We rent robot kits to schools, a class set at a time, and the units come back dropped, pulled about and half dismantled.
We need a palm-sized mecanum wheel robot car with a gripper, programmed through the school's own micro:bit card.

1. We will take 5,000 cars a year.
2. It drives forward, slides sideways and spins on the spot, indoors on tables and hard floors. Forward speed is at least 0.25 m/s.
3. It takes hold of wooden cubes of 25 to 30 mm edge, up to 30 g, and takes them to another place on the same table.
4. It fits a tray pocket 135 mm long, 95 mm wide and 80 mm high with the card out, wherever the gripper stands. It weighs no more than 250 g.
5. The card's edge is 1.6 mm thick, with 40 contacts a side at 1.27 mm pitch. Pupils push it in with 30 N and pull it out with 25 N.
6. It takes four of our sensor leads (Grove, four ways at 2.0 mm), a second 5 V hobby servo, and building bricks with 4.8 mm pins at 8 mm pitch.
7. It runs for 45 minutes of mixed driving and charges from our 5 V micro-USB leads.
8. It survives a fall of 0.7 m from a table, and an upward knock of 10 N at the gripper's tip.
9. A battery put in the wrong way round does no harm.
10. Our staff change the battery, a drive motor or the gripper's drive in 10 minutes each, with a screwdriver and no soldering.
11. The maker is a small plastics and toy works. Its moulds take two side slides at most, and assembly is by hand with simple jigs.

# The design

## What the classroom asks of it

I size the drive at the limits: a 250 g car with a 30 g block.

- **Driving.** Reaching speed at 1 m/s² takes 0.28 kg × 1 = 0.28 N. Dragging the block at a friction of 0.5 adds 0.15 N. That makes 0.43 N.
- **Card pushed in.** The card socket stands 4 mm ahead of the front axle, so 30 N there puts 30 × 43/39 = 33 N on the front wheels, about 17 N each. This is far more than driving does.
- **Fall.** 0.25 kg from 0.7 m brings 1.7 J.

## Four motors in 28 mm

The wheels are 37 mm across, on a 39 mm wheelbase and a 51.4 mm track. Only 28 mm lie between the inner hubs. This decides the layout of the chassis.

| Choice | Taken | Set aside, and why |
|---|---|---|
| Motors | Cans upright on right-angle worm gearboxes | Inline: each is at least 25 mm long, so a pair needs 50 mm and the car grows to 99 mm, over the 95 allowed |
| Battery | One upright 16340 cell between the gearboxes | Three AAA cells: a bundle of 21 × 19.6 mm in the 21 mm between the gearboxes leaves 0.7 mm a side for walls, and at 44.5 mm long they make the car 10 mm taller |
| Moving the block | Pinch it and slide it | A lift: 30 g held 60 mm ahead of the front axle takes 0.29 × 60/39 = 0.45 N off rear wheels that carry under 1 N, and sliding sideways needs all four wheels loaded |
| Jaws | Two geared, pivoting fingers | Parallel jaws: faces stay square to the block, but more links and pivots for pupils to break |
| Rollers | Held at both ends | Held in the middle: no rim near the floor, but each roller becomes two |

The motor housing carries gearmotors and cell, the deck sits on its posts, and a cover closes it below. The drive board lies flush in the deck. The card board stands 6 mm above it, with a narrow waist that leaves the lower sensor sockets and servo headers open.

## Wheels that roll round

Each wheel has six rollers at 45°. Seen from the axle, a roller's ends lie atan(12.1 × sin 45°/13.5) = 32° to each side of its middle, but its contact with the floor ends at about 30°. Six rollers need 30°, so the next roller lands just as the last one leaves. Each roller thins from 10 to 5.4 mm on one arc to keep the wheel round.

Hub and cap close on the rollers like two halves of a shell, drawn together by three screws. The pin seats are open along the axle, so the moulds need no side cores there. Front left and rear right wheels are right-handed, the other two left-handed.

The rims have a radius of 18 mm inside a wheel of 18.5 mm. That leaves 0.5 mm to the floor: enough on a table, not on carpet.

## Drive and grip against their loads

| Axis | Needed | Available |
|---|---|---|
| Each wheel | 0.43 N/4 × 18.5 mm = 0.002 N m | 0.012 N m rated, 0.035 stalled |
| Wheel speed | 129 rpm for 0.25 m/s | 150 rpm, or 0.29 m/s |
| Gripper servo | 0.43 N a finger at 32 mm, two fingers: 0.03 N m | 0.06 N m steady, 0.18 stalled |

The grip figure assumes faces that lean 5° on the block and a friction of 0.3.

The 3 mm motor shaft carries the wheel directly. The floor can touch a roller 7.8 mm outside the wheel's middle, so with 17 N on a wheel the start of the shaft's flat sees 17 × 19.9 mm over a section modulus of 2.0 mm³, about 170 MPa. Steel takes that. A push at one end of the card puts nearly all 33 N on one wheel: about 330 MPa, more than mild steel bears.

One 9 g servo turns the left finger. Sectors of module 0.6, 10.8 mm between centres, turn the other. If only the right finger is blocked, the whole stall torque crosses the teeth: 0.18 N m/5.4 mm = 33 N. By 33/(7.6 × 0.6 × 0.3) that is 24 MPa at the root, which nylon bears. The tips open to 63 mm and close to about 13 mm. Heels on the fingers meet at full opening, while the teeth are still in mesh.

The gripping faces stand 8.35 mm outside their pivots, which makes them parallel at a gap of 27.5 mm. On cubes of 25 to 30 mm each face leans 5° at most, however deep the cube sits. Backing up then takes 0.18 N/(2 × (0.3 cos 5° − sin 5°)) = 0.43 N a finger, or 0.03 N m, half the servo's steady torque. Faces only 1.9 mm outside the pivots would be parallel at about 15 mm and lean 14° on a 30 mm cube held at the outermost holes. As tan 14° = 0.25 uses most of a friction of 0.3, backing up would take 1.8 N a finger, or 0.12 N m, twice the steady torque, and a cube held deeper would creep forward. Fine upright ridges on the faces help too.

A knock of 10 N at a fingertip, 37 mm from the pivot, puts 370 N mm on the follower's post. At 5.4 mm thick the post sees 24 MPa; at 4.4 mm it would see 45 MPa, close to what moist nylon bears. The plate at its root is 3 mm thick on that side. If 11 mm of its width bear the whole moment, it sees 22 MPa, where a 1.5 mm plate would see 90 MPa. The driven finger hangs on the servo's acetal spline, which takes the same moment. At 4.3 mm thick with a 2 mm bore, its section modulus is 7.4 mm³ and it sees 50 MPa, not far below the 65 or so that acetal bears.

## Pieces and how they are made

At 5,000 cars a year, and 120,000 rollers, moulds suit all the plastic pieces.

| Pieces | Material | Process and what it asks |
|---|---|---|
| Deck, motor housing, bottom cover, servo holder | ABS | Injection moulded, walls mostly near 1.4 mm, draft; two slides at most |
| Inner hubs and wheel caps, two hands | ABS | Injection moulded, all openings along the axle |
| Gripper mount, frame, two fingers | PA6 | Injection moulded; tougher where knocks land |
| Roller cores | Acetal | Injection moulded; runs dry on steel |
| Roller treads | TPE | Moulded over the core |
| Roller pins | Stainless 304 | Wire, cut and chamfered |
| Cell contact | Spring steel 301 | Blanked, formed, nickel plated |
| Plus button, minus bar | Brass C260 | Blanked, nickel plated |
| Two boards | FR4 | Etched, placed, soldered |

Bought: gearmotors, servo, cell, connectors, switches, threaded inserts and screws.

## A cell that pupils can handle

The plus contact is a button 1 mm thick under the drive board. Stops beside it reach 1.4 mm down. The cell's raised terminal passes between them; the flat end of a reversed cell stops 0.4 mm short.

The minus contact is a forked leaf in the cover. One arm presses the cell, the other a brass bar hanging from the board, so the cover comes off without a lead.

Four starting motors held to 0.38 A each, a stalled servo at about 1.3 A from the cell and 0.1 A for the card make 2.9 A, or 4.3 A with a second servo stalled. The cell is rated for 7 A.

## Leads

Each motor has two leads that run over the housing wall to a keyed plug under the drive board. The servo is ordered with a 90 mm lead, which leaves the holder through a slit, runs back under the card board and plugs in on the left. About 10 mm of it is slack, for lifting the plug. A lead of 240 mm would have to be folded and tied above the front left wheel, where its loop would widen the car from 77 to about 82 mm and could be caught by a finger.

## Building it and opening it again

1. Lay rollers and pins in each hub, add the cap and drive three screws.
2. Push the motors up into the housing and screw them from the sides.
3. Add the deck and drive board, drive four screws and plug the motors in.
4. Insert the cell and screw on the cover, then press on the wheels.
5. Lay the gripper mount on the deck, slide the card board onto its header and screw both down.
6. Build the gripper, pass its lead under the card board, screw it to the mount and plug it in.

For a new cell, three screws free the cover. For a motor, the wheel and cover come off, then two screws and a plug. The servo snaps into its holder behind the frame and fingers.

## Check against the brief

| Need | Verdict |
|---|---|
| Speed 0.25 m/s | 0.29 m/s unloaded at 3.7 V, but 0.25 on a nearly empty cell at 3.2 V, less about 6% for the driving load: missed there. The motors must be geared for about 170 rpm, then tested |
| All directions, hard floors | To be tested; the chassis has no springing, so an uneven floor unloads a wheel and the car veers |
| Cubes 25 to 30 mm, 30 g | Opening met; hold to be tested: backing up needs 0.03 of the servo's steady 0.06 N m at a friction of 0.3 |
| 135 × 95 × 80 mm | Met: 123 long at the longest finger position, 77 wide and about 71 high with the lead |
| 250 g | Estimated at 220 g; to be weighed |
| Card's edge | Met: slot 1.9 mm wide, 40 contacts a side at 1.27 mm |
| Card forces | Shaft holds a centred push; for one at the card's end its steel must be specified to yield well above 330 MPa; socket joints, roller pins and gearbox seats to be tested |
| Sensor leads, second servo, bricks | Met: four sockets, two servo headers. Six holes in the deck at 8 mm pitch, but 4.82 mm at their narrowest: fit of the 4.8 mm pins to be tried |
| 45 minutes | 0.7 Ah allows a mean of 0.93 A; to be tested |
| Micro-USB charging | Socket drawn; the 0.3 A charger is only specified, and its circuit must be laid out and tried |
| Fall of 0.7 m | To be tested |
| 10 N at a fingertip | To be tested: 24 MPa in the follower's post and about 22 MPa in the plate at its root, near half of what moist nylon bears; but 50 MPa in the servo's spline under the driven finger, not far below what acetal bears |
| Reversed battery | Met: 0.4 mm gap |
| Repairs in 10 minutes | No soldering: met; times to be tested |
| Two slides at most | Met: two each for motor housing and servo holder, one each for gripper mount and frame |
| Assembly by hand | Jigs for inserts, staking and wheels still to be designed |
| 5,000 a year | Moulds suit it; not costed |

Other weak spots: the hubs' crush ribs grip less each time a wheel is pulled, so the repair kit holds a spare wheel of each hand. Its spare servo has the same short lead as the first. The roller bearings are open to hair and dust. The servo's lead still lies open for about 25 mm ahead of the card board, and again where it rises to its plug. Both stretches need a clip or guard, to be drawn before release.

design.py (build123d, millimetres) builds the pieces and their assembly, and ends with product, the parts list, where each made piece names the folder of its shop programs. Its other words: bodies: what moves as one, the first standing still; joins: how the copies of a body hold; joints: a tree, each at 0 in the pose drawn; flexible: thin and springy; stops: copies that meet at the end of a range; couples: gears, screws, belts and cables; rolls: how it runs on the floor; cables: drawn only; order: each copy with the way it comes from, and how far; show: about six seconds of the product at work; set: formed after fitting; along: threaded on before the wire is fixed; yearly: how many are made in a year; spec: the ratings, loads, sizes and flows of such a product; drives: what moves each axis; tools: tool points with their payload. Part 1 of 2:

FILE: design.py
"""Mecanum rover with a servo gripper and a micro:bit card board. The gripper points to -y, +x is the car's left."""
import math

from build123d import *


DRAFT = 1
DEEP_DRAFT = 0.6  # on tall walls that locate something
WALL = 1.4

# Building-brick pin holes and pins (LEGO Technic sizes)
BRICK_PITCH = 8
BRICK_HOLE = 4.9
BRICK_PIN = 4.8
BRICK_RECESS, BRICK_RECESS_DEPTH = 6.2, 0.8
BEAM = 7.6

# Tapping screws 2.2 for plastics
TAP_D, TAP_PILOT, TAP_CLEAR, TAP_RECESS = 2.2, 1.7, 2.5, 4.6
TAP_BOSS, TAP_L, TAP_LONG_L = 4.4, 8, 9.5
LEAD_IN = 0.3

# Wheels
WHEEL_R = 18.5
AXLE_Y = 19.5
WHEEL_X = 25.7  # middle of the rollers
ROLLERS, ROLLER_SLANT = 6, 45
ROLLER_D, ROLLER_END_D, ROLLER_L = 10, 5.4, 24.2
ROLLER_CIRCLE = WHEEL_R - ROLLER_D / 2
ROLLER_GAP, ROLLER_END_PLAY, GATE_SINK = 0.4, 0.2, 0.3
CORE_D, CORE_END_D, CORE_L, CORE_BORE, CORE_LAND = 4.4, 3.4, 25, 1.7, 16  # the core stands proud of the tread and takes the thrust
PIN_D, PIN_L, PIN_CHAMFER, PIN_SEAT, PIN_END_PLAY, SEAT_LEAD_IN = 1.5, 27.4, 0.1, 1.6, 0.1, 0.2
CRADLE_X, CRADLE_Y, CRADLE_W, CRADLE_T, CRADLE_Z = 13.6, 1, 5.6, 1.2, 4.8
RIM_R, RIM_INNER_R, RIM_Z = 18, 14.5, 7.5
CAP_Z, CAP_INNER_Z = 12.7, 10.6
CAP_FLAT, CAP_RIBS, CAP_RIB_PITCH, CAP_RIB_STEP, CAP_GROOVE = 8.4, 4, 1.6, 0.2, 0.5  # the triangle's inner radius, and the ribs outside it
CAP_FALL = 2  # from the last rib to the wheel's edge
HUB_Z, HUB_INNER_Z, HUB_EDGE = 11.7, 10.2, 0.6
HUB_SCREW_R, HUB_CUP_D, HUB_BOSS_D, HUB_SEAT, HUB_SPIGOT = 4.8, 6.6, 6, 2.5, 1
HUB_PLAY, HUB_RIB_D, HUB_PRESS, HUB_VENT = 0.06, 0.6, 0.2, 1.6  # the D bore's crush ribs stand HUB_PRESS closer than the shaft is thick

# N20 worm gearmotor, can upright
GEARBOX_W, GEARBOX_T, GEARBOX_UP, GEARBOX_DOWN, GEARBOX_PLATE = 18, 10, 11.5, 6.5, 1
CAN_D, CAN_L, TAG_PITCH, TAG_H, MOTOR_WIRE = 12, 15, 8, 1.5, 0.7
MOTOR_SCREW_D, MOTOR_SCREW_L, MOTOR_SCREW_HEAD, MOTOR_SCREW_RIM = 1.6, 3, 3, 0.3  # ISO 7046 M1.6 x 3
MOTOR_SCREW_PITCH, MOTOR_SCREW_UP, MOTOR_SCREW_X = 9, 3.5, 13.2  # two tapped holes in the output plate; the heads' outer face
SHAFT_D, SHAFT_FLAT, SHAFT_L, SHAFT_BUSH = 3, 2.5, 10, 4
GEARBOX_X = 11.6  # its outer plate
MOTOR_X = GEARBOX_X - GEARBOX_T / 2

# Deck
DECK_TOP, DECK_PLATE = 49, 1.6
DECK_Z = DECK_TOP - DECK_PLATE
DECK_SKIRT = BEAM - DECK_PLATE
DECK_X, DECK_SIDE_Y, NOSE_X, DECK_Y, NOSE_Y = 28, 13.2, 13.2, 30, 32
DECK_HOLE_X = 3 * BRICK_PITCH
INSERT_AT, INSERT_D, INSERT_L, MOUNT_SCREW_X = 2 * BRICK_PITCH, 4, 4, 17.5  # M3 heat-set inserts
MOUNT_SCREWS = [(MOUNT_SCREW_X, -INSERT_AT), (-MOUNT_SCREW_X, -INSERT_AT)]
INSERTS = [*MOUNT_SCREWS, (INSERT_AT, INSERT_AT), (-INSERT_AT, INSERT_AT)]  # the rear pair is left free for the user
BAY_X, BAY_Y, WING_X, WING_Y = 11.8, 28.7, 19.8, 8.8  # the cross-shaped bay of the drive board
FRONT_WALL_H, FRONT_CHAMFER, DECK_EDGE = 4.8, 1, 0.3
RAIL_H, RAIL_END_Y, REST_FROM_Y, REST_TO_Y, REST_GAP = 3.8, -9.5, -27, -17, 0.2  # the rails back the card board when a card is pushed in
FIN_Y, FIN_TOP_Y, SWITCH_GAP = 19.6, 26, 12
BOARD_SCREW_X, BOARD_SCREW_Y, LUG_T = 7.7, 11, 1.4
POST_FOOT_D, COLLAR_D, COLLAR_H = 4.6, 6.6, 1.5  # half collars under the lugs find the housing's posts

# Motor housing and bottom cover
HOUSING_Z = WHEEL_R + GEARBOX_UP
HOUSING_DOWN = GEARBOX_UP + GEARBOX_DOWN
HOUSING_X, HOUSING_Y, HOUSING_FLOOR = 13.4, 27.2, 1.5
END_X, END_Y = GEARBOX_X - GEARBOX_PLATE, 30.2  # the end walls shut the gears in and leave the brass corners bare
HOUSING_UP = DECK_Z - DECK_SKIRT - 0.1 - HOUSING_Z
POST_H = DECK_Z - LUG_T - HOUSING_Z
MOTOR_PLAY, MOTOR_SEAT_W, MOTOR_SEAT_L = 0.2, 0.8, 12
CELL_D, CELL_L, CELL_BUTTON, CELL_BORE = 16.5, 34.5, 1.1, 17.3  # 16340, as IEC CR17345: 33.5 to 34.5 long, 17 across at most
CELL_LONGEST = 36  # the bay also takes a cell with a protection board of its own
CELL_STOP_X, CELL_STOP_W, CELL_PLAY = 5.1, 1.4, 0.2
COVER_SCREW_X, COVER_SCREW_Y = 9.8, 7
COVER_SCREWS = [(COVER_SCREW_X, COVER_SCREW_Y), (COVER_SCREW_X, -COVER_SCREW_Y), (-COVER_SCREW_X, -COVER_SCREW_Y)]  # three, so the cover fits one way only
CHANNEL_L, CHANNEL_W, LEAF_RELIEF = 5.4, 2, 1.2
COVER_Z = HOUSING_Z - HOUSING_DOWN
COVER_X, COVER_Y, COVER_DEEP, COVER_FLOOR = 13.2, 30, 5, 1.5
COVER_FLOOR_Z = COVER_Z - COVER_DEEP + COVER_FLOOR
SHAFT_SLOT = 4.2

# Cell contacts. Plus is a fixed button under the drive board. Minus is a forked leaf in the cover: one arm
# presses the cell, the other a bar that hangs from the board, so that the cover comes away without a lead
BUTTON_D, BUTTON_T = 5, 1
CELL_Z = DECK_Z - BUTTON_T - CELL_L
MINUS_X, MINUS_Y, MINUS_Z, MINUS_W, MINUS_T, MINUS_CORNER = -10.1, 5.7, 10.6, 3.6, 0.8, 0.4
MINUS_TAIL_W, MINUS_TAIL_PITCH, MINUS_HOLE = 1.2, 2.4, 1.6
CONTACT_Y = 21  # root of both arms
CONTACT_T, CONTACT_R, CONTACT_TIP, CONTACT_DROP, CONTACT_CORNER = 0.3, 1.5, 1.6, 32, 0.4
CONTACT_BASE_L, CONTACT_W, CONTACT_TIP_W, CONTACT_SIDE, CONTACT_SIDE_W, CONTACT_RELIEF = 6.5, 10, 5, -9.2, 3.8, 0.8
CELL_ARM = CONTACT_Y, CELL_Z - COVER_FLOOR_Z, 3.5  # reach, height and preload of the crest; 1.2 N/mm gives 3 N on the shortest cell
BAR_ARM = CONTACT_Y - MINUS_Y, MINUS_Z - COVER_FLOOR_Z, 1.8  # 1.4 N/mm gives 2.5 N on the bar
CONTACT_HOLES, CONTACT_HOLE = [(-3.8, y) for y in (2.5, -3, -8.5)], 1.9
STUD_D, STUD_HEAD_D, STUD_HEAD_H = 1.8, 3, 0.7

# 9 g servo
SERVO_L, SERVO_W, SERVO_EARS, SERVO_EAR_T, SERVO_EAR_PITCH = 22.8, 12.2, 32.3, 2.5, 27.8
SERVO_BASE, SERVO_TOP, SERVO_COLLAR_D, SERVO_COLLAR_H = 15.9, 6.8, 11.6, 4
SERVO_DOME_D, SERVO_DOME_X, SERVO_WALL = 5.6, -6.6, 0.9
SERVO_SCREW_PITCH = 20, 9.4
SPLINE_D, SPLINE_ROOT, SPLINE_TEETH, SPLINE_H = 4.8, 4.3, 21, 3  # 21-tooth micro servo spline
LEAD_D, LEAD_DOWN = 1.1, 4.6
SERVO_Y, SERVO_Z = -47.7, 34.7  # the ears' upper face
FRAME_Z = SERVO_Z - SERVO_TOP

MODULE, TEETH, BACKLASH, SECTOR_TEETH = 0.6, 18, 0.12, 7
PIVOT_X = MODULE * TEETH / 2
FINGER_TOP, FINGER_OPEN = 22, 22
FINGER_OFFSET, FINGER_HOLES = 12.15, (16, 24, 32)  # the gripping faces are parallel at a gap of 27.5, for cubes of 25 to 30
FINGER_THROAT = 15  # the gripping face begins here, clear of the first hole's counterbore
GRAIN_PITCH, GRAIN_H = 0.8, 0.15
GRIP_SHUT, GRIP_OPEN = -35, 15
HEEL_Y, HEEL_W = 7, 2.2  # the heels meet at GRIP_OPEN, with the sectors still in mesh
FINGER_HUB_D, FINGER_HUB_H, FINGER_WEB = 7.2, 1.5, 2
POST_D, POST_L, POST_PLAY, POST_SHOULDER_D, WASHER_RECESS = 5.4, 5.2, 0.2, 7.4, 7.4
SPLINE_TIP_Z = FRAME_Z - SERVO_COLLAR_H - SPLINE_H
POST_SHOULDER_Z, POST_TIP_Z = FINGER_TOP + 0.1, FINGER_TOP - POST_L - 0.2

# Gripper mount, servo holder and gripper frame
BOSS_X, BOSS_Z, BOSS_D, BOSS_L = 2 * BRICK_PITCH, 38.5, 7.4, 6.7
MOUNT_Y = -39.3  # the face between mount and holder
BAR_H, BAR_L, NOTCH_W = 8.6, 9, 10
ARM_X, ARM_W, ARM_T, LEG_Y = 16.7, 6.6, 3, 11.5
EYE_D, EYE_HOLE = 8, 3.4  # the card board is clamped on the arms' eyes
PILOT_D, PILOT_L, BOSS_WEB = 4.6, 2.5, 1.5
HOLDER_X, HOLDER_BACK, HOLDER_L, HOLDER_CORNER, HOLDER_PLAY = 13.5, 2.2, 17, 1.2, 0.1
HOLDER_TOP = SERVO_Z + SERVO_BASE - BOSS_Z
HOLDER_FOOT = FRAME_Z - BOSS_Z
RIM_H, HOOK_X, HOOK_R, SLIT_W = 7.5, 10.9, 1.2, 1.5
FRAME_SCREW_X, FRAME_BOSS_H, FRAME_SEAT = 7, 6, 2.3
FRAME_X, FRAME_FRONT, FRAME_REAR, FRAME_H, FRAME_PLATE = 12.7, 8.7, 11.7, 3.6, 1.5
FRAME_FOOT = 3  # the plate's thickness round the follower's post
SHIELD_X, SHIELD_T, SHIELD_H, PEG_Z, PEG_L = 10.4, 2.3, 14.2, 11.2, 8
WINDOW_X, WINDOW_Z, WINDOW_W, WINDOW_H = 6.8, 3.4, 4, 5.5
TONGUE_W, TONGUE_H, TONGUE_OUT, SHIELD_CHAMFER = 2, 2.4, 0.5, 0.7
DIMPLE_X, DIMPLE_Z, DIMPLE_D, DIMPLE_DEEP = -3.4, -1, 1, 0.6

# Boards and what stands on them
BOARD_T, BOARD_PLAY, CARD_GAP = 1.6, 0.2, 6
CARD_Z = DECK_TOP + CARD_GAP
CARD_TOP = CARD_Z + BOARD_T
CARD_OUTLINE = [(14.5, -31.5), (17, -29), (29.7, -29), (29.7, -14), (23, -14), (21, -12), (10.6, -12), (10.6, 8.6), (13, 11), (20.2, 11), (20.2, 21.5), (13, 28.7)]
PITCH, HEADER_PIN, HEADER_HOLE, HEADER_OUT, HEADER_TAIL = 2.54, 0.64, 1, 6, 3
GRIP = 0.03  # a socket is this much under its pin
SOCKET_Y, SOCKET_L, SOCKET_W, SOCKET_H = -23.5, 56.6, 6.2, 11
SLOT_L, SLOT_W, SLOT_DEEP, SOCKET_WAYS, SOCKET_PITCH = 52, 1.9, 7.5, 40, 1.27  # micro:bit edge connector
IO_Y, IO_WAYS = -8.8, 7
LINK_Y, LINK_WAYS, LINK_SOCKET_Y, LINK_SOCKET_L, LINK_IN = -26.5, 8, -13.2, 8.5, 5.4
LINK_H = CARD_GAP - PITCH / 2
GROVE_L, GROVE_W, GROVE_H, GROVE_PITCH, GROVE_PIN, GROVE_HOLE = 10, 5, 7.2, 2, 0.5, 0.8  # Grove 2.0 mm, four ways
LOW_GROVE_X, LOW_GROVE_Y = 13.9, 2
TOP_GROVE_X, TOP_GROVE_Y = 6.2, 12.6
SERVO_HEADER_X, SERVO_HEADER_Y = 15.6, -5.6
PLUG_H = 14
SWITCH_Y, SWITCH_L, SWITCH_W, SWITCH_H, SWITCH_TRAVEL = 26.6, 9, 3.6, 3.5, 2
USB_X, USB_Y, USB_TURN, USB_W, USB_L, USB_H = 14.2, 23.8, -45, 7.5, 5.4, 2.5  # micro-USB B
SWITCH_PEG_X, SWITCH_PEG, SWITCH_FOOT_Y = 3, 0.8, 0.9
USB_LEG_X, USB_LEG_Y, USB_LEG_HOLE = 3.6, (0.9, -1.6), 1.1  # four legs of the shell stand in the board
JST_X, JST_FRONT_Y, JST_REAR_Y, JST_H, JST_PLUG_H, JST_PITCH = 17, -1.2, 4.8, 4.25, 5.6, 1  # JST SH, two ways, under the board's wings
SPACER_Y, SPACER_D, SPACER_SPIGOT, SPACER_HOLE, SPACER_CLEAR = 18.6, 4.35, 1.4, 3, 2.2  # M2 solder spacer that holds the card board's rear down

UP = (Align.CENTER, Align.CENTER, Align.MIN)
SIDES = (1, -1)


def sin(angle):
    return math.sin(math.radians(angle))


def cos(angle):
    return math.cos(math.radians(angle))


def lean(height, angle=DRAFT):
    return abs(height) * math.tan(math.radians(angle))


def corners(x, y):
    return [(x, y), (x, -y), (-x, -y), (-x, y)]


def row(count, pitch):
    return [(k - (count - 1) / 2) * pitch for k in range(count)]


def mirrored(half):
    """The whole of an outline from its +x half."""
    return half + [(-x, y) for x, y in reversed(half)]


def block(x0, x1, y0, y1, z0, z1, mode=Mode.ADD):
    with Locations(((x0 + x1) / 2, (y0 + y1) / 2, (z0 + z1) / 2)):
        return Box(abs(x1 - x0), abs(y1 - y0), abs(z1 - z0), mode=mode)


def taper(d0, d1, z0, z1, mode=Mode.ADD):
    """A round post or hole along z: d0 at z0, d1 at z1."""
    low, high = (d0, d1) if z0 < z1 else (d1, d0)
    with Locations((0, 0, min(z0, z1))):
        if low == high:
            return Cylinder(low / 2, abs(z1 - z0), align=UP, mode=mode)
        return Cone(low / 2, high / 2, abs(z1 - z0), align=UP, mode=mode)


def post(d, z0, z1, draft=0.0):
    return taper(d, d - 2 * lean(z1 - z0, draft), z0, z1)


def bore(d, z0, z1, draft=0.0):
    """A hole of d at z0 that widens toward z1."""
    return taper(d, d + 2 * lean(z1 - z0, draft), z0, z1, Mode.SUBTRACT)


def lead_in(d, mouth, way):
    """Chamfers the mouth of a hole that runs on from there along way * z."""
    return taper(d + 2 * LEAD_IN, d, mouth, mouth + way * LEAD_IN, Mode.SUBTRACT)


def pilot(mouth, end):
    """A drafted blind hole in which a tapping screw forms its thread."""
    bore(TAP_PILOT + 0.1 - 2 * lean(end - mouth, DEEP_DRAFT), end, mouth, DEEP_DRAFT)
    lead_in(TAP_PILOT + 0.05, mouth, 1 if end > mouth else -1)


def brick_hole(top, bottom):
    """A pin hole with both counterbores; it narrows toward the bottom, where the core pin ends."""
    bore(BRICK_HOLE - 0.1, bottom, top, DEEP_DRAFT)
    bore(BRICK_RECESS, top - BRICK_RECESS_DEPTH, top)
    bore(BRICK_RECESS, bottom + BRICK_RECESS_DEPTH, bottom)


def serrations(outer, root, count):
    return [((outer if k % 2 else root) / 2 * cos(180 * k / count), (outer if k % 2 else root) / 2 * sin(180 * k / count)) for k in range(2 * count)]


# ---------------------------------------------------------------- wheels: z is the axle, outward; z = 0 the middle of the rollers


def barrel(gap, edge, length):
    """Half section of a roller, gap larger all round. One arc keeps the wheel's envelope round."""
    rise = (ROLLER_D - ROLLER_END_D) / 2
    arc = ((ROLLER_L / 2) ** 2 + rise ** 2) / (2 * rise) + gap
    half, middle = length / 2, ROLLER_D / 2 + gap
    end = middle - arc + math.sqrt(arc ** 2 - half ** 2)
    with BuildSketch(Plane.XZ) as section:
        with BuildLine():
            ThreePointArc((end, -half), (middle, 0), (end, half))
            Polyline((end, half), (0, half), (0, -half), (end, -half))
        make_face()
        fillet(section.vertices().group_by(Axis.X)[-1], edge)
    return section.sketch


def roller_place(k, hand):
    return Rot(0, 0, 360 / ROLLERS * k) * Pos(ROLLER_CIRCLE, 0, 0) * Rot(-hand * ROLLER_SLANT, 0, 0)


def make_roller_core():
    with BuildPart() as core:
        for way in SIDES:
            taper(CORE_D, CORE_END_D, 0, way * CORE_L / 2)  # the double cone keys the tread
            bore(CORE_BORE, way * CORE_LAND / 2, way * CORE_L / 2, DEEP_DRAFT)
        bore(CORE_BORE, -CORE_LAND / 2, CORE_LAND / 2)  # a straight land bears on the pin
    return core.part


def make_roller():
    with BuildPart() as tread:
        revolve(barrel(0, 0.4, ROLLER_L), Axis.Z)
        for way in SIDES:
            taper(CORE_D, CORE_END_D, 0, way * CORE_L / 2, Mode.SUBTRACT)
        block(-ROLLER_D, ROLLER_D, CORE_END_D / 2 - 0.2, ROLLER_D, ROLLER_L / 2 - GATE_SINK, ROLLER_L, Mode.SUBTRACT)  # sinks the gate's stub
    return tread.part


def make_roller_pin():
    with BuildPart() as pin:
        Cylinder(PIN_D / 2, PIN_L)
        chamfer(pin.edges().filter_by(GeomType.CIRCLE), PIN_CHAMFER)
    return pin.part


def roller_room(hand):
    """What the first roller and its pin take out of a rim. The pin's seat is open along the axle, so it needs no side core; its end is a vee that holds the pin's tip."""
    tip, thrust = (PIN_L + PIN_END_PLAY) / 2, CORE_L / 2 + ROLLER_END_PLAY
    reach = tip * sin(ROLLER_SLANT) + PIN_D / 2 * cos(ROLLER_SLANT)
    with BuildPart() as seat:
        with BuildSketch(Plane.XY.offset(RIM_Z - 1)):
            with Locations((ROLLER_CIRCLE, hand * (reach - 2))):
                SlotOverall(4, PIN_SEAT, rotation=90)
        extrude(amount=CAP_Z - RIM_Z)
        with Locations(roller_place(0, hand)):
            block(-2, 2, hand * 6, -hand * (PIN_D / 2 + 0.02), 0, tip, Mode.INTERSECT)
    with BuildPart() as clear:
        revolve(barrel(ROLLER_GAP, 0.7, 2 * thrust), Axis.Z)
        taper(PIN_SEAT + 2 * SEAT_LEAD_IN, PIN_SEAT - 0.2, thrust, thrust + SEAT_LEAD_IN + 0.1)
    with BuildPart() as room:
        add(seat.part)
        with Locations(roller_place(0, hand)):
            add(clear.part)
    return room.part


def wheel_disc(outer_z, edge):
    """The outside of a wheel plate and its rim."""
    with BuildPart() as disc:
        post(2 * RIM_R, RIM_Z, outer_z, DRAFT)
        fillet(disc.edges().group_by(Axis.Z)[-1], edge)
    return disc.part


def rim_recess(inner_z):
    """The room inside a wheel plate's rim."""
    with BuildPart() as recess:
        post(2 * RIM_INNER_R, RIM_Z, inner_z, 4)
        fillet(recess.edges().group_by(Axis.Z)[-1], 0.6)
    return recess.part


def cap_disc():
    """The outside of a cap: a flat triangle, and three ribbed facets that fall away from its sides."""
    facet = [(CAP_FLAT - 0.1, CAP_Z + 0.1)]
    for k in range(CAP_RIBS):
        at, top = CAP_FLAT + k * CAP_RIB_PITCH, CAP_Z - k * CAP_RIB_STEP
        facet += [(at, top)] * (k > 0) + [(at + 0.4, top - CAP_GROOVE), (at + 0.7, top - CAP_GROOVE), (at + 1, top - CAP_RIB_STEP)]
    facet += [(WHEEL_R, facet[-1][1] - CAP_FALL), (WHEEL_R, CAP_Z + 0.1)]
    plain = wheel_disc(CAP_Z, 1.4)
    with BuildPart() as ribs:
        with BuildSketch(Plane.XZ):
            Polygon(*facet, align=None)
        extrude(amount=WHEEL_R, both=True)
    with BuildPart() as disc:
        add(plain)
        with PolarLocations(0, 3, 60):
            add(ribs.part, mode=Mode.SUBTRACT)
    return disc.part


def make_wheel_cap(hand):
    disc, recess, room = cap_disc(), rim_recess(CAP_INNER_Z), roller_room(hand)
    with BuildPart() as cap:
        add(disc)
        add(recess, mode=Mode.SUBTRACT)
        with PolarLocations(0, ROLLERS):
            add(room, mode=Mode.SUBTRACT)
        post(2 * HUB_SCREW_R + WALL, CAP_INNER_Z, 1, DRAFT)  # ring that ties the bosses
        bore(2 * HUB_SCREW_R - WALL, CAP_INNER_Z, 1, DRAFT)
        with PolarLocations(HUB_SCREW_R, 3, 30):
            taper(TAP_BOSS + 2 * lean(CAP_INNER_Z, DEEP_DRAFT), TAP_BOSS, CAP_INNER_Z, -HUB_SPIGOT + LEAD_IN)
            taper(TAP_BOSS, TAP_BOSS - 2 * LEAD_IN, -HUB_SPIGOT + LEAD_IN, -HUB_SPIGOT)
            pilot(-HUB_SPIGOT, CAP_INNER_Z - 0.5)
    return cap.part


def make_inner_hub(hand):
    """Drawn with its plate up, like the cap; it is fitted turned over."""
    disc, recess, room = wheel_disc(HUB_Z, HUB_EDGE), rim_recess(HUB_INNER_Z), roller_room(hand)
    with BuildPart() as hub:
        add(disc)
        add(recess, mode=Mode.SUBTRACT)
        with BuildSketch(Plane.XY.offset(HUB_INNER_Z)):  # each roller rests in a cradle until the cap is on, and then runs clear of it
            with PolarLocations(0, ROLLERS):
                with Locations((CRADLE_X, -hand * CRADLE_Y)):
                    Rectangle(CRADLE_W, CRADLE_T)
        extrude(amount=CRADLE_Z - HUB_INNER_Z, taper=DEEP_DRAFT)
        with PolarLocations(0, ROLLERS):
            add(room, mode=Mode.SUBTRACT)
        post(HUB_BOSS_D, HUB_INNER_Z, 0, DEEP_DRAFT)
        with PolarLocations(HUB_SCREW_R, 3, -30):
            post(HUB_CUP_D + 2 * lean(HUB_INNER_Z, DEEP_DRAFT), HUB_INNER_Z, 0, DEEP_DRAFT)
            bore(TAP_RECESS - 0.1, HUB_SEAT, HUB_Z, DEEP_DRAFT)
            bore(TAP_CLEAR, 0, HUB_SEAT)
            taper(TAP_BOSS + 0.3, TAP_BOSS + 0.1, 0, HUB_SPIGOT, Mode.SUBTRACT)  # locates the cap's boss
        with BuildSketch(Plane.XY.offset(WHEEL_X - GEARBOX_X - SHAFT_L)):  # N20 D shaft, 3 x 2.5; its tip stops on the floor
            Circle((SHAFT_D + HUB_PLAY) / 2)
            with Locations((0, SHAFT_D / 2 - SHAFT_FLAT)):
                Rectangle(2 * SHAFT_D, SHAFT_D, align=(Align.CENTER, Align.MAX), mode=Mode.SUBTRACT)
            with PolarLocations((SHAFT_D - HUB_PRESS + HUB_RIB_D) / 2, 3, 0, 180, endpoint=True):  # crush ribs
                Circle(HUB_RIB_D / 2, mode=Mode.SUBTRACT)
        extrude(amount=HUB_Z, mode=Mode.SUBTRACT)
        bore(HUB_VENT, 0, HUB_Z, DEEP_DRAFT)
        taper(SHAFT_D + 0.6, SHAFT_D - 1.4, HUB_Z, HUB_Z - 1, Mode.SUBTRACT)
    return hub.part


# ---------------------------------------------------------------- chassis


def deck_outline(front, inset=0.0):
    slant = DECK_X + DECK_SIDE_Y - inset * math.sqrt(2)
    x, nose = DECK_X - inset, NOSE_X - inset
    with BuildSketch() as outline:
        Polygon(*mirrored([(nose, inset - front), (nose, nose - slant), (x, x - slant), (x, slant - x), (nose, slant - nose), (nose, DECK_Y - inset)]), align=None)
        fillet([v for v in outline.vertices() if abs(v.X) > nose + 1], 4 - inset)
        if not inset:
            fillet([v for v in outline.vertices() if abs(v.Y) > slant - nose + 1], 1)
    return outline.sketch


def cross_outline(play):
    with BuildSketch() as outline:
        Rectangle(2 * (BAY_X - play), 2 * (BAY_Y - play))
        Rectangle(2 * (WING_X - play), 2 * (WING_Y - play))
        fillet(outline.vertices(), 0.8)
    return outline.sketch


def make_deck():
    """z = 0 is the parting: the underside of the top plate and of the drive board."""
    top, rail, rest = DECK_PLATE, DECK_PLATE + RAIL_H, DECK_PLATE + CARD_GAP
    with BuildPart() as plate:
        extrude(deck_outline(NOSE_Y), amount=top, taper=DRAFT)
        chamfer(plate.edges().group_by(Axis.Z)[-1], DECK_EDGE)
    with BuildPart() as collar:
        post(COLLAR_D, 0, -LUG_T - COLLAR_H, DRAFT)
        seat = POST_FOOT_D - 2 * lean(POST_H - HOUSING_FLOOR, DEEP_DRAFT) + 0.15
        bore(seat, -LUG_T, -LUG_T - COLLAR_H, DRAFT)
        lead_in(seat, -LUG_T - COLLAR_H, 1)
        block(-COLLAR_D, COLLAR_D, 0, COLLAR_D, 0, -2 * COLLAR_D, Mode.SUBTRACT)
    with BuildPart() as deck:
        extrude(deck_outline(NOSE_Y), amount=rest, taper=DRAFT)
        with BuildSketch():
            Rectangle(2 * NOSE_X, 3 * NOSE_Y)
        extrude(amount=rest, taper=DRAFT, mode=Mode.INTERSECT)
        with BuildSketch(Plane.YZ):  # the front wall and its rails; the rear fins
            Polygon((-NOSE_Y, 0), (RAIL_END_Y, 0), (RAIL_END_Y - 0.2, rail), (REST_TO_Y + 2, rail), (REST_TO_Y, rest - REST_GAP), (REST_FROM_Y, rest - REST_GAP), (REST_FROM_Y - 1, top + FRONT_WALL_H), (FRONT_CHAMFER - NOSE_Y, top + FRONT_WALL_H), (-NOSE_Y, top + FRONT_WALL_H - FRONT_CHAMFER), align=None)
            Polygon((FIN_Y, 0), (DECK_Y, 0), (DECK_Y, rest), (FIN_TOP_Y, rest), (FIN_Y + 0.1, top + 2), align=None)
        extrude(amount=DECK_X, both=True, mode=Mode.INTERSECT)
        with BuildSketch(Plane.XZ):  # the rear wall is lower than the fins, and open at the switch
            Polygon(*mirrored([(SWITCH_GAP / 2, top), (SWITCH_GAP / 2 + 0.2, rail), (BAY_X - 1, rail), (BAY_X - 0.9, rest)]), align=None)
        extrude(amount=-DECK_Y, mode=Mode.SUBTRACT)
        add(plate.part)
        extrude(cross_outline(0), amount=rest, taper=-DRAFT, mode=Mode.SUBTRACT)
        extrude(deck_outline(DECK_Y), amount=-DECK_SKIRT, taper=DRAFT)
        extrude(deck_outline(DECK_Y, WALL), amount=-DECK_SKIRT, taper=-DRAFT, mode=Mode.SUBTRACT)
        for side in SIDES:
            with BuildSketch():  # the beam that takes the brick holes
                with Locations((side * (WING_X + DECK_X - 0.5) / 2, 0)):
                    Rectangle(DECK_X - 0.5 - WING_X, 3 * BRICK_PITCH)
            extrude(amount=-DECK_SKIRT, taper=DRAFT)
            block(-BAY_X - 0.5, BAY_X + 0.5, side * (BAY_Y - 1.1), side * (BAY_Y + 0.5), -LUG_T, 0)  # ledges under the board's ends
            stop = side * CELL_STOP_X, side * (CELL_STOP_X + CELL_STOP_W)  # only the cell's button passes these, so a reversed cell makes no contact
            block(*stop, 2 - BOARD_SCREW_Y, BOARD_SCREW_Y - 2, -LUG_T, 0)
        for x, y in corners(1, 1):
            block(x * CELL_STOP_X, x * (INSERT_AT - 1), y * (BOARD_SCREW_Y - 2.5), y * (BOARD_SCREW_Y + 2.3), -LUG_T, 0)
        with Locations(*[Location((x, y), 0 if y > 0 else 180) for x, y in corners(BOARD_SCREW_X, BOARD_SCREW_Y)]):
            add(collar.part)
            bore(TAP_CLEAR, -LUG_T, 0)
        with BuildSketch():  # ties the front inserts' bosses to the skirt
            with Locations(*[Location(at, side * 45 - 90) for side, at in zip(SIDES, MOUNT_SCREWS)]):
                Rectangle(4.6, 5, align=(Align.MIN, Align.CENTER))
        extrude(amount=top - INSERT_L - 1.5, taper=DRAFT)
        with Locations(*INSERTS):
            post(INSERT_D + 3.6, 0, top - INSERT_L - 1.5, DRAFT)
            bore(INSERT_D - 0.1, top - INSERT_L, top, DEEP_DRAFT)
            bore(3.3, top - INSERT_L - 1.5, top - INSERT_L)
        with GridLocations(2 * DECK_HOLE_X, BRICK_PITCH, 2, 3):
            brick_hole(top, -DECK_SKIRT)
    return deck.part


def motor_screws(side):
    """Places of the four gearbox screws in one side wall, in the housing's coordinates; z points outward."""
    return [Plane((side * MOTOR_SCREW_X, y + along, MOTOR_SCREW_UP - GEARBOX_UP), z_dir=(side, 0, 0)).location for y in row(2, 2 * AXLE_Y) for along in row(2, MOTOR_SCREW_PITCH)]


def make_motor_housing():
    """z = 0 is the parting: the underside of the floor on which the gearboxes stop."""
    pocket_t, clear = GEARBOX_T + MOTOR_PLAY, MOTOR_SCREW_D + 0.2
    with BuildPart() as seat:  # a rib against which a screw draws the output plate; its narrow crest has no draft, so that the axle lies level
        with BuildSketch(Plane.YZ):
            Polygon(*mirrored([(MOTOR_SEAT_W / 2 - lean(MOTOR_SEAT_L, DEEP_DRAFT), -MOTOR_SEAT_L), (MOTOR_SEAT_W / 2, 0)]), align=None)
        extrude(amount=0.5)
        chamfer(seat.edges().group_by(Axis.Z)[0].sort_by(Axis.X)[0], LEAD_IN)
    with BuildPart() as housing:
        with BuildSketch(mode=Mode.PRIVATE) as plan:
            RectangleRounded(2 * HOUSING_X, 2 * HOUSING_Y, 0.8)
        with BuildSketch(mode=Mode.PRIVATE) as ends:
            RectangleRounded(2 * END_X, 2 * END_Y, 0.5)
        for outline, up in ((plan, HOUSING_UP), (ends, HOUSING_FLOOR)):
            extrude(outline.sketch, amount=up, taper=DEEP_DRAFT)
            extrude(outline.sketch, amount=-HOUSING_DOWN, taper=DEEP_DRAFT)
        with BuildSketch(Plane.XY.offset(HOUSING_FLOOR)):
            RectangleRounded(2 * (GEARBOX_X + MOTOR_PLAY), 2 * (HOUSING_Y - WALL), 1)
        extrude(amount=HOUSING_UP, taper=-DEEP_DRAFT, mode=Mode.SUBTRACT)
        with BuildSketch():  # gearbox pockets, and the minus bar's channel
            with Locations(*corners(MOTOR_X, AXLE_Y)):
                Rectangle(pocket_t, GEARBOX_W + MOTOR_PLAY)
            with Locations((MINUS_X, MINUS_Y)):
                SlotOverall(CHANNEL_L, CHANNEL_W, rotation=90)
        extrude(amount=-HOUSING_DOWN, taper=-DEEP_DRAFT, mode=Mode.SUBTRACT)
        for side in SIDES:
            with Locations(*[Location((side * GEARBOX_X, at.position.Y), 90 - 90 * side) for at in motor_screws(side)]):
                add(seat.part)
            with Locations(*motor_screws(side)):
                bore(MOTOR_SCREW_HEAD + 0.2, -MOTOR_SCREW_RIM + 0.1, 1)
                taper(MOTOR_SCREW_HEAD + 0.2, clear, -MOTOR_SCREW_RIM + 0.1, -MOTOR_SCREW_RIM - (MOTOR_SCREW_HEAD - clear) / 2, Mode.SUBTRACT)
                bore(clear, 0, -MOTOR_SCREW_L)
        with BuildSketch():  # the cans and the minus bar pass the floor
            with Locations(*corners(MOTOR_X, AXLE_Y)):
                Circle((CAN_D + MOTOR_PLAY) / 2)
            Rectangle(2 * MOTOR_X + pocket_t, 2 * HOUSING_Y, mode=Mode.INTERSECT)
            Rectangle(2 * MOTOR_X - pocket_t, 2 * HOUSING_Y, mode=Mode.SUBTRACT)
            with Locations((MINUS_X, MINUS_Y)):
                SlotOverall(CHANNEL_L, CHANNEL_W, rotation=90)
        extrude(amount=HOUSING_FLOOR, mode=Mode.SUBTRACT)
        with BuildSketch(Plane.XY.offset(HOUSING_FLOOR - LEAD_IN)):
            with Locations((MINUS_X, MINUS_Y)):
                SlotOverall(CHANNEL_L, CHANNEL_W, rotation=90)
        extrude(amount=LEAD_IN, taper=-45, mode=Mode.SUBTRACT)
        bore(CELL_BORE, 0, HOUSING_FLOOR)  # 16340 cell
        bore(CELL_BORE, 0, -HOUSING_DOWN, DEEP_DRAFT)
        block(-CONTACT_W / 2, CONTACT_W / 2, 0, AXLE_Y - GEARBOX_W / 4, -HOUSING_DOWN, LEAF_RELIEF - HOUSING_DOWN, Mode.SUBTRACT)  # room for the contact's long arm
        for side in SIDES:  # slots that take the shaft bushes
            with BuildSketch(Plane.YZ.offset(side * MOTOR_X)):
                with Locations((AXLE_Y, -GEARBOX_UP), (-AXLE_Y, -GEARBOX_UP)):
                    Circle(SHAFT_SLOT / 2)
                    flare = SHAFT_SLOT / 2 + lean(GEARBOX_DOWN)
                    Polygon((-flare, -GEARBOX_DOWN), (flare, -GEARBOX_DOWN), (SHAFT_SLOT / 2, 0), (-SHAFT_SLOT / 2, 0), align=None)
            extrude(amount=side * GEARBOX_T, mode=Mode.SUBTRACT)
        with Locations(*corners(BOARD_SCREW_X, BOARD_SCREW_Y)):
            post(POST_FOOT_D, HOUSING_FLOOR, POST_H, DEEP_DRAFT)
            pilot(POST_H, HOUSING_FLOOR + 3)
        with Locations(*COVER_SCREWS):
            pilot(-HOUSING_DOWN, 7.3 - HOUSING_DOWN)
            bore(2.4, 8.5 - HOUSING_DOWN, HOUSING_FLOOR, DEEP_DRAFT)  # cores the corner out
    return housing.part


def make_bottom_cover(staked=True):
    """z = 0 is its rim.."""
    floor = COVER_FLOOR - COVER_DEEP
    with BuildPart() as cover:
        with BuildSketch():
            RectangleRounded(2 * COVER_X, 2 * COVER_Y, 2)
        extrude(amount=-COVER_DEEP, taper=3)
        chamfer(cover.edges().group_by(Axis.Z)[0], 0.5)
        with BuildSketch():
            RectangleRounded(2 * (COVER_X - WALL), 2 * (COVER_Y - WALL), 0.8)
        extrude(amount=floor, taper=3, mode=Mode.SUBTRACT)
        fillet(cover.edges().filter_by_position(Axis.Z, floor - 0.01, floor + 0.01), 0.4)
        for side in SIDES:  # these stop the cell in a fall, before the leaf yields
            block(side * CELL_STOP_X, side * (CELL_STOP_X + CELL_STOP_W), -3, 3, floor, CELL_Z + CELL_L - CELL_LONGEST - CELL_PLAY - COVER_Z)
        with BuildSketch():  # tongues that close the shaft slots and locate the cover
            with Locations(*corners(COVER_X - WALL / 2, AXLE_Y)):
                Rectangle(WALL - 0.1, SHAFT_SLOT)
        extrude(amount=GEARBOX_DOWN - SHAFT_BUSH / 2 - 0.2, taper=1.5)
        with Locations(*COVER_SCREWS):
            taper(6.6, 6.4, floor, 0)
            bore(TAP_RECESS, -COVER_FLOOR, -COVER_DEEP, DRAFT)
            bore(TAP_CLEAR, -COVER_FLOOR, 0)
        with Locations(*[(y, CONTACT_Y - x, floor) for x, y in CONTACT_HOLES]):
            if staked:
                post(STUD_D, 0, CONTACT_T)
                post(STUD_HEAD_D, CONTACT_T, CONTACT_T + STUD_HEAD_H)
            else:
                post(STUD_D, 0, CONTACT_T + STUD_HEAD_H * (STUD_HEAD_D / STUD_D) ** 2)
    return cover.part


def contact_arm(reach, height):
    """Angle and length of an arm's straight, between the bend at its root and the bend at its crest."""
    radii = 2 * CONTACT_R + CONTACT_T
    up = height - CONTACT_T - radii
    length = math.sqrt(reach ** 2 + up ** 2 - radii ** 2)
    return math.degrees(math.atan2(up, reach) + math.atan2(radii, length)), length


def contact_outline(cell_end, bar_end):
    """Plan of the contact, to the ends of its two arms; the cell's arm tapers, so that it bends evenly."""
    wide, narrow, waist = CONTACT_W / 2, CONTACT_TIP_W / 2, CELL_ARM[0] - 2
    inner, outer = CONTACT_SIDE + CONTACT_SIDE_W / 2, CONTACT_SIDE - CONTACT_SIDE_W / 2
    return [(-CONTACT_BASE_L, wide), (-CONTACT_BASE_L, outer), (bar_end, outer), (bar_end, inner), (-CONTACT_RELIEF, inner), (-CONTACT_RELIEF, -wide),
            (1, -wide), (waist, -narrow), (cell_end, -narrow), (cell_end, narrow), (waist, narrow), (1, wide)]


def make_cell_contact():
    """The arms rise along +x from their root at the origin."""
    outer = CONTACT_R + CONTACT_T
    with BuildPart() as contact:
        for (reach, height, _), across, wide in ((CELL_ARM, 0, CONTACT_W), (BAR_ARM, CONTACT_SIDE, CONTACT_SIDE_W)):
            rise, length = contact_arm(reach, height)
            with BuildSketch(Plane.XZ.offset(-across)):
                with BuildLine():
                    up = JernArc((0, CONTACT_T), (1, 0), CONTACT_R, rise)
                    leaf = PolarLine(up @ 1, length, rise)
                    over = JernArc(leaf @ 1, leaf % 1, outer, -CONTACT_DROP)
                    tip = PolarLine(over @ 1, CONTACT_TIP, direction=over % 1)
                    end = PolarLine(tip @ 1, CONTACT_T, rise - CONTACT_DROP - 90)
                    under_tip = PolarLine(end @ 1, CONTACT_TIP, direction=-(over % 1))
                    under = JernArc(under_tip @ 1, under_tip % 1, CONTACT_R, CONTACT_DROP)
                    under_leaf = PolarLine(under @ 1, length, direction=under % 1)
                    root = JernArc(under_leaf @ 1, under_leaf % 1, outer, -rise)
                    Line(root @ 1, up @ 0)
                make_face()
            extrude(amount=wide / 2, both=True)
        block(-CONTACT_BASE_L, 0, CONTACT_SIDE - CONTACT_SIDE_W / 2, CONTACT_W / 2, 0, CONTACT_T)
        with BuildSketch():
            Polygon(*contact_outline(2 * CONTACT_Y, 2 * CONTACT_Y), align=None)
            fillet([v for v in vertices() if v.X < 0], CONTACT_CORNER)
            with Locations(*CONTACT_HOLES):
                Circle(CONTACT_HOLE / 2, mode=Mode.SUBTRACT)
        extrude(amount=COVER_DEEP, mode=Mode.INTERSECT)
    return contact.part


def make_plus_button():
    with BuildPart() as button:
        post(BUTTON_D, 0, BUTTON_T)
    return button.part


def minus_bar_outline():
    """y = 0 is the shoulder that stops under the drive board; two tails stand in the board."""
    edge, gap = MINUS_W / 2, (MINUS_TAIL_PITCH - MINUS_TAIL_W) / 2
    return mirrored([(edge, MINUS_Z - DECK_Z), (edge, BOARD_T), (gap, BOARD_T), (gap, 0)])


def make_minus_bar():
    with BuildPart() as bar:
        with BuildSketch():
            Polygon(*minus_bar_outline(), align=None)
            fillet(vertices(), MINUS_CORNER)
        extrude(amount=MINUS_T)
    return bar.part


# ---------------------------------------------------------------- gripper


def arm_plan():
    """Plan of the mount's two arms, from its front face to the deck's inserts."""
    screw_y = -INSERT_AT - MOUNT_Y
    with BuildSketch() as plan:
        with Locations((ARM_X, screw_y / 2), (-ARM_X, screw_y / 2)):
            Rectangle(ARM_W, screw_y)
        with Locations((MOUNT_SCREW_X, screw_y), (-MOUNT_SCREW_X, screw_y)):
            Circle(EYE_D / 2)
    return plan.sketch


def make_gripper_mount():
    """The origin lies in its front face, at the height of the two pilots."""
    under, top = DECK_TOP - BOSS_Z, DECK_TOP - BOSS_Z + ARM_T
    screw_y, half = -INSERT_AT - MOUNT_Y, BAR_H / 2
    with BuildPart() as arms:
        extrude(arm_plan(), amount=top, taper=DEEP_DRAFT)
        with BuildSketch(Plane.YZ) as side:
            Polygon((BAR_L - 3, 0), (BAR_L - 0.5, 0), (LEG_Y - lean(under - 3), 3), (LEG_Y, under), (2 * screw_y, under), (2 * screw_y, top), (LEG_Y - ARM_T + lean(top - 7), top), (LEG_Y - ARM_T, 7), (BAR_L - 3, half - 0.5), align=None)
            fillet(side.vertices().group_by(Axis.Y)[-1].sort_by(Axis.X)[0], 2.2)
        extrude(amount=DECK_X, both=True, mode=Mode.INTERSECT)
    with BuildPart() as mount:
        with BuildSketch(Plane.XZ):
            SlotCenterToCenter(2 * BOSS_X, BAR_H)
        extrude(amount=-BAR_L)
        with BuildSketch(Plane.YZ):  # draft on the back, which also clears the wheels
            Polygon((-1, -half - 1), (BAR_L - 0.8, -half - 1), (BAR_L, 0), (BAR_L - 0.1, half + 1), (-1, half + 1), align=None)
        extrude(amount=DECK_X, both=True, mode=Mode.INTERSECT)
        with BuildSketch(Plane.XY.offset(half)):  # bead along the back
            with Locations((0, BAR_L - 0.9)):
                Rectangle(2 * ARM_X - ARM_W + 1, 1.5)
        extrude(amount=0.8)
        add(arms.part)
        with BuildSketch(Plane.XY.offset(half - 3)):  # notch in the middle
            with Locations((0, BAR_L / 2)):
                Rectangle(NOTCH_W, BAR_L + 2)
        extrude(amount=5, taper=-DRAFT, mode=Mode.SUBTRACT)
        for x, wide, roof in ((0, NOTCH_W, half - 3 - 1.8), (9.6, 5.4, half - 1.8), (-9.6, 5.4, half - 1.8)):  # cored from below
            with BuildSketch(Plane.XY.offset(roof)):
                with Locations((x, BAR_L / 2 - 0.2)):
                    RectangleRounded(wide, BAR_L - 4, 1)
            extrude(amount=-half - roof, taper=-DRAFT, mode=Mode.SUBTRACT)
        with Locations(*[Location((side * BOSS_X, 0, 0), (90, 0, 0)) for side in SIDES]):
            post(PILOT_D, 0, PILOT_L - LEAD_IN)
            taper(PILOT_D, PILOT_D - 2 * LEAD_IN, PILOT_L - LEAD_IN, PILOT_L)
            pilot(PILOT_L, 2 - BAR_L)
        with Locations((MOUNT_SCREW_X, screw_y), (-MOUNT_SCREW_X, screw_y)):
            post(EYE_D - 0.3, top, under + CARD_GAP)
            bore(EYE_HOLE - 0.1, under, under + CARD_GAP, DEEP_DRAFT)
    return mount.part


def holder_pocket():
    """Plan of the servo's room in the holder."""
    with BuildSketch() as plan:
        with Locations((0, SERVO_Y - MOUNT_Y)):
            Rectangle(SERVO_L + 2 * HOLDER_PLAY, SERVO_W + 2 * HOLDER_PLAY)
    return plan.sketch


def make_servo_holder():
    """The origin lies in its back face, at the height of the two bosses; it opens toward -y."""
    cradle_top = SERVO_Z - SERVO_EAR_T - HOLDER_PLAY - BOSS_Z
    front = SERVO_Y - SERVO_W / 2 - HOLDER_PLAY - MOUNT_Y
    lead_z = HOLDER_TOP - LEAD_DOWN
    with BuildPart() as holder:
        with BuildSketch(Plane.XZ):  # the rim round the servo's base, and the cradle under its ears
            with Locations((0, HOLDER_TOP - RIM_H / 2)):
                RectangleRounded(2 * HOLDER_X, RIM_H, 0.5)
            with Locations((0, (HOLDER_FOOT + cradle_top) / 2)):
                Rectangle(2 * HOLDER_X, cradle_top - HOLDER_FOOT)
        extrude(amount=HOLDER_L, taper=DEEP_DRAFT)
        with BuildSketch(Plane.XY.offset(HOLDER_FOOT - 1)) as nose:  # four round hooks
            Polygon(*mirrored([(HOLDER_X + 1, front + 0.3), (HOLDER_X + 1, -HOLDER_L - 1)])[::-1], align=None)
            with Locations((HOOK_X + HOOK_R, 1.4 - HOLDER_L), (-HOOK_X - HOOK_R, 1.4 - HOLDER_L)):
                Circle(HOOK_R, mode=Mode.SUBTRACT)
            with Locations((HOOK_X + 2, front + 0.1), (-HOOK_X - 2, front + 0.1)):
                Rectangle(4, 2 * (HOLDER_L - 1.4 + front + 0.1), mode=Mode.SUBTRACT)
        extrude(amount=HOLDER_TOP - HOLDER_FOOT + 2, mode=Mode.SUBTRACT)
        with BuildSketch(Plane.YZ):  # the rim drops toward the hooks
            Polygon((front + 1.8, HOLDER_TOP), (-HOLDER_L, HOLDER_TOP), (-HOLDER_L, HOLDER_TOP - 2), (front, HOLDER_TOP - 1.9), align=None)
        extrude(amount=HOLDER_X, both=True, mode=Mode.SUBTRACT)
        with BuildSketch(Plane.XZ):
            with Locations((0, (cradle_top + HOLDER_TOP - RIM_H) / 2)):
                Rectangle(2 * HOLDER_X - 0.2, HOLDER_TOP - RIM_H - cradle_top + 2)
        extrude(amount=HOLDER_BACK)
        with BuildSketch():  # rounds the rear corners
            RectangleRounded(2 * HOLDER_X, 2 * HOLDER_L, HOLDER_CORNER, align=(Align.CENTER, Align.MAX))
        extrude(amount=HOLDER_TOP + 1, both=True, mode=Mode.INTERSECT)
        with BuildSketch(Plane.XZ):
            SlotCenterToCenter(2 * BOSS_X, BOSS_D - 0.2)
        extrude(amount=HOLDER_BACK)
        with Locations(*[Location((side * BOSS_X, 0, 0), (90, 0, 0)) for side in SIDES]):  # they also hold the servo's ears down
            post(BOSS_D, 0, BOSS_L, DRAFT)
            bore(BRICK_HOLE, 0, PILOT_L)
            lead_in(BRICK_HOLE, 0, 1)
            bore(BRICK_HOLE - 0.1, PILOT_L + BOSS_WEB, BOSS_L, DRAFT)
            bore(TAP_CLEAR, 0, BOSS_L)
        with Locations((FRAME_SCREW_X, 0, HOLDER_FOOT), (-FRAME_SCREW_X, 0, HOLDER_FOOT)):  # bosses for the frame's screws
            Cylinder(TAP_BOSS / 2 + 0.1, FRAME_BOSS_H, align=UP)
            pilot(0, FRAME_BOSS_H)
        for way in SIDES:
            extrude(holder_pocket(), amount=way * (HOLDER_TOP + 1), taper=-DEEP_DRAFT, mode=Mode.SUBTRACT)
        with BuildSketch(Plane.YZ.offset(HOOK_X - 1)):  # slit for the lead
            end = SERVO_Y - MOUNT_Y + 1.5 * LEAD_D + 0.5
            Polygon((end, lead_z - SLIT_W / 2), (end, lead_z + SLIT_W / 2), (-HOLDER_L, lead_z + SLIT_W / 2 + 0.12), (-HOLDER_L, lead_z - SLIT_W / 2 - 0.12), align=None)
        extrude(amount=5, mode=Mode.SUBTRACT)
    return holder.part


def servo_keyhole():
    """Plan of the servo's collar and gear dome, in the gripper frame."""
    with BuildSketch() as plan:
        with Locations((PIVOT_X, 0)):
            Circle(SERVO_COLLAR_D / 2 + 0.1)
        with Locations((PIVOT_X + SERVO_DOME_X, 0)):
            Circle(SERVO_DOME_D / 2 + 0.2)
    return plan.sketch

def make_gripper_frame():
    """z = 0 is the face on which the servo stands; the origin lies between the two pivots."""
    shoulder, tip, back = POST_SHOULDER_Z - FRAME_Z, POST_TIP_Z - FRAME_Z, SHIELD_T - FRAME_FRONT
    with BuildPart() as frame:
        with BuildSketch():
            with Locations((0, (FRAME_REAR - FRAME_FRONT) / 2)):
                RectangleRounded(2 * FRAME_X, FRAME_FRONT + FRAME_REAR, 1.5)
        extrude(amount=-FRAME_H, taper=DRAFT)
        with BuildSketch(Plane.XY.offset(-FRAME_PLATE)):
            with Locations((0, (FRAME_REAR - FRAME_FRONT) / 2)):
                RectangleRounded(2 * FRAME_X - 2.4, FRAME_FRONT + FRAME_REAR - 2.4, 0.5)
        extrude(amount=-FRAME_H, mode=Mode.SUBTRACT)
        block(1 - FRAME_X, -1, 1 - FRAME_FRONT, FRAME_REAR - 1, -FRAME_PLATE, -FRAME_FOOT)  # stiffens the plate at the post's foot
        with Locations((-PIVOT_X, 0)):  # the follower's post
            taper(POST_SHOULDER_D + 0.2, POST_SHOULDER_D, -FRAME_PLATE, shoulder)
            taper(POST_D, POST_D - 0.1, shoulder, tip + LEAD_IN)
            taper(POST_D - 0.1, POST_D - 0.1 - 2 * LEAD_IN, tip + LEAD_IN, tip)
            pilot(tip, tip + TAP_L + 0.2)
            with Locations((-0.9, 0)):
                bore(TAP_PILOT, 0, tip + TAP_L + 1.2)  # cores the post's root out
        extrude(servo_keyhole(), amount=-SERVO_COLLAR_H - 0.2, mode=Mode.SUBTRACT)
        with Locations((FRAME_SCREW_X, MOUNT_Y - SERVO_Y), (-FRAME_SCREW_X, MOUNT_Y - SERVO_Y)):
            post(TAP_RECESS + 0.4, -FRAME_PLATE, -FRAME_SEAT)
            bore(TAP_RECESS, -FRAME_SEAT, -FRAME_H)
            bore(TAP_CLEAR, 0, -FRAME_SEAT)
        with BuildSketch(Plane.XZ.offset(FRAME_FRONT)):  # the shield in front of the servo
            Polygon(*mirrored([(SHIELD_X, 0), (SHIELD_X - lean(SHIELD_H, DEEP_DRAFT), SHIELD_H)]), align=None)
            fillet(vertices().group_by(Axis.Y)[-1], 2)
            with Locations((WINDOW_X, WINDOW_Z), (-WINDOW_X, WINDOW_Z)):
                RectangleRounded(WINDOW_W, WINDOW_H, 0.5, mode=Mode.SUBTRACT)
        extrude(amount=-SHIELD_T)
        for side in SIDES:  # a tongue stands in each window
            sill = WINDOW_Z - WINDOW_H / 2
            block(side * WINDOW_X - TONGUE_W / 2, side * WINDOW_X + TONGUE_W / 2, -FRAME_FRONT - TONGUE_OUT, back, sill, sill + TONGUE_H)
        with BuildSketch(Plane.YZ):
            Polygon((back, 0), (back + 0.1, SHIELD_H), (back - lean(SHIELD_H, DEEP_DRAFT), SHIELD_H), align=None)
            Polygon((-FRAME_FRONT, SHIELD_H - SHIELD_CHAMFER), (SHIELD_CHAMFER - FRAME_FRONT, SHIELD_H), (-FRAME_FRONT, SHIELD_H), align=None)
        extrude(amount=FRAME_X, both=True, mode=Mode.SUBTRACT)
        with Locations(Location((DIMPLE_X, -FRAME_FRONT, DIMPLE_Z), (90, 0, 0))):
            bore(DIMPLE_D, -DIMPLE_DEEP, 0)
        with Locations(*[Location((side * BRICK_PITCH, -FRAME_FRONT, PEG_Z), (90, 0, 0)) for side in SIDES]):  # hollow brick pins
            post(5.8, 0, 0.8)
            post(BRICK_PIN + 0.1, 0.8, PEG_L, DEEP_DRAFT)
            bore(2.8, 0, PEG_L, DEEP_DRAFT)
    return frame.part


def tooth_outline(angle):
    """Flank points of one involute tooth, pressure angle 20 degrees, that points along angle."""
    pitch_r = MODULE * TEETH / 2
    base_r = pitch_r * cos(20)
    involute = lambda r: math.degrees(math.tan(math.acos(base_r / r)) - math.acos(base_r / r))
    half = lambda r: math.degrees((math.pi * MODULE - BACKLASH) / 4 / pitch_r) + involute(pitch_r) - involute(max(r, base_r))
    radii = [pitch_r - 1.25 * MODULE - 0.2, base_r, pitch_r + 0.1 * MODULE, pitch_r + MODULE]
    return [[(r * cos(angle + way * half(r)), r * sin(angle + way * half(r))) for r in radii] for way in SIDES]


def make_finger(side):
    """The origin is the pivot, in the top face; the finger points to -y. side 1 is the driven finger, -1 the follower."""
    root_r, half = MODULE * (TEETH / 2 - 1.25), BEAM / 2
    at = lambda along, out: (side * out, -along)
    first, last = FINGER_HOLES[0], FINGER_HOLES[-1]
    inner, outer = FINGER_OFFSET - half, FINGER_OFFSET + half
    with BuildPart() as ridge:
        with BuildSketch():
            Polygon(*[(side * x, y) for x, y in ((0.3, -0.25), (0, -0.25), (-GRAIN_H, 0), (0, 0.25), (0.3, 0.25))], align=None)
        extrude(amount=BEAM / cos(DEEP_DRAFT), dir=(side * sin(DEEP_DRAFT), 0, -cos(DEEP_DRAFT)))
    with BuildPart() as finger:
        with BuildSketch():
            with BuildLine():
                Line(at(FINGER_THROAT, inner), at(last, inner))
                ThreePointArc(at(last, inner), at(last + half, FINGER_OFFSET), at(last, outer))
                Line(at(last, outer), at(first - 2, outer))
                flank = Line(at(first - 2, outer), at(0, 6))
                heel = ThreePointArc(flank @ 1, at(-3, 3.8), at(-root_r + 0.3, 0))
                Line(heel @ 1, at(root_r - 0.3, -0.6))
                ThreePointArc(at(root_r - 0.3, -0.6), at(8.7, 5.1), at(FINGER_THROAT, inner))
            make_face()
        extrude(amount=-BEAM, taper=DEEP_DRAFT)
        with Locations(*[at((first + last) / 2 + along, inner) for along in row(round((last - first) / GRAIN_PITCH), GRAIN_PITCH)]):
            add(ridge.part)
        with BuildSketch(Plane.XY.rotated((0, 0, -side * (FINGER_OPEN + GRIP_OPEN)))):  # the heel, as it stands at the stop
            near, far = HEEL_Y - HEEL_W / 2, HEEL_Y + HEEL_W / 2
            Polygon(*[(side * x, y) for x, y in ((-PIVOT_X, near), (HEEL_W / 2 - PIVOT_X, near), (-2, 3), (1.5, 3), (HEEL_W - PIVOT_X, far), (-PIVOT_X, far))], align=None)
        extrude(amount=-BEAM, taper=DEEP_DRAFT)
        with BuildSketch():  # gear sector; a tooth and a gap face each other as the fingers stand
            Circle(root_r)
            for k in range(SECTOR_TEETH):
                inward = 90 + FINGER_OPEN + 360 / TEETH * (k - (4 if side > 0 else 4.5))
                left, right = tooth_outline(-90 - side * inward)
                with BuildLine():
                    for flank in (left, right):
                        Line(flank[0], flank[1])
                        ThreePointArc(*flank[1:])
                    Line(left[0], right[0])
                    Line(left[-1], right[-1])
                make_face()
        extrude(amount=-BEAM)
        with Locations(*[at(along, FINGER_OFFSET) for along in FINGER_HOLES]):
            brick_hole(0, -BEAM)
        with BuildSketch(Plane.XY.offset(-BEAM)):  # cored from below
            with Locations(at(7, 7.4)):
                SlotOverall(9.4, 2.6, rotation=90 + side * 36)
        extrude(amount=BEAM - 1.8, taper=DRAFT, mode=Mode.SUBTRACT)
        if side > 0:
            seat = SPLINE_TIP_Z - FINGER_TOP
            post(FINGER_HUB_D, 0, FINGER_HUB_H)
            with BuildSketch(Plane.XY.offset(seat)):  # servo spline, 21 teeth
                Polygon(*serrations(SPLINE_D + 0.04, SPLINE_ROOT + 0.04, SPLINE_TEETH), align=None)
            extrude(amount=FINGER_HUB_H - seat, mode=Mode.SUBTRACT)
            taper(SPLINE_D + 0.4, SPLINE_D - 0.6, FINGER_HUB_H, FINGER_HUB_H - 0.5, Mode.SUBTRACT)
            bore(2.2, seat, -BEAM)
            bore(5, seat - FINGER_WEB, -BEAM, DRAFT)
        else:
            bore(POST_D + POST_PLAY - 0.1, -POST_L, 0, DEEP_DRAFT)
            lead_in(POST_D + POST_PLAY, 0, -1)
            bore(WASHER_RECESS, -POST_L, -BEAM)
    return finger.part


# ---------------------------------------------------------------- boards

# Each socket's pins, from pin 1 on
USB_PIN_X = row(5, 0.65)[::-1]  # micro-USB B, wide side up: pin 1, VBUS, is on the left as one looks into the mouth
GROVE_PIN_X = row(4, GROVE_PITCH)[::-1]  # Grove: pin 1, the yellow wire, is on the left as one faces the latch side


def switch_pegs():
    return [(side * SWITCH_PEG_X, SWITCH_Y, SWITCH_PEG + 0.1) for side in SIDES]


def usb_legs():
    return [(side * USB_LEG_X, y) for side in SIDES for y in USB_LEG_Y]
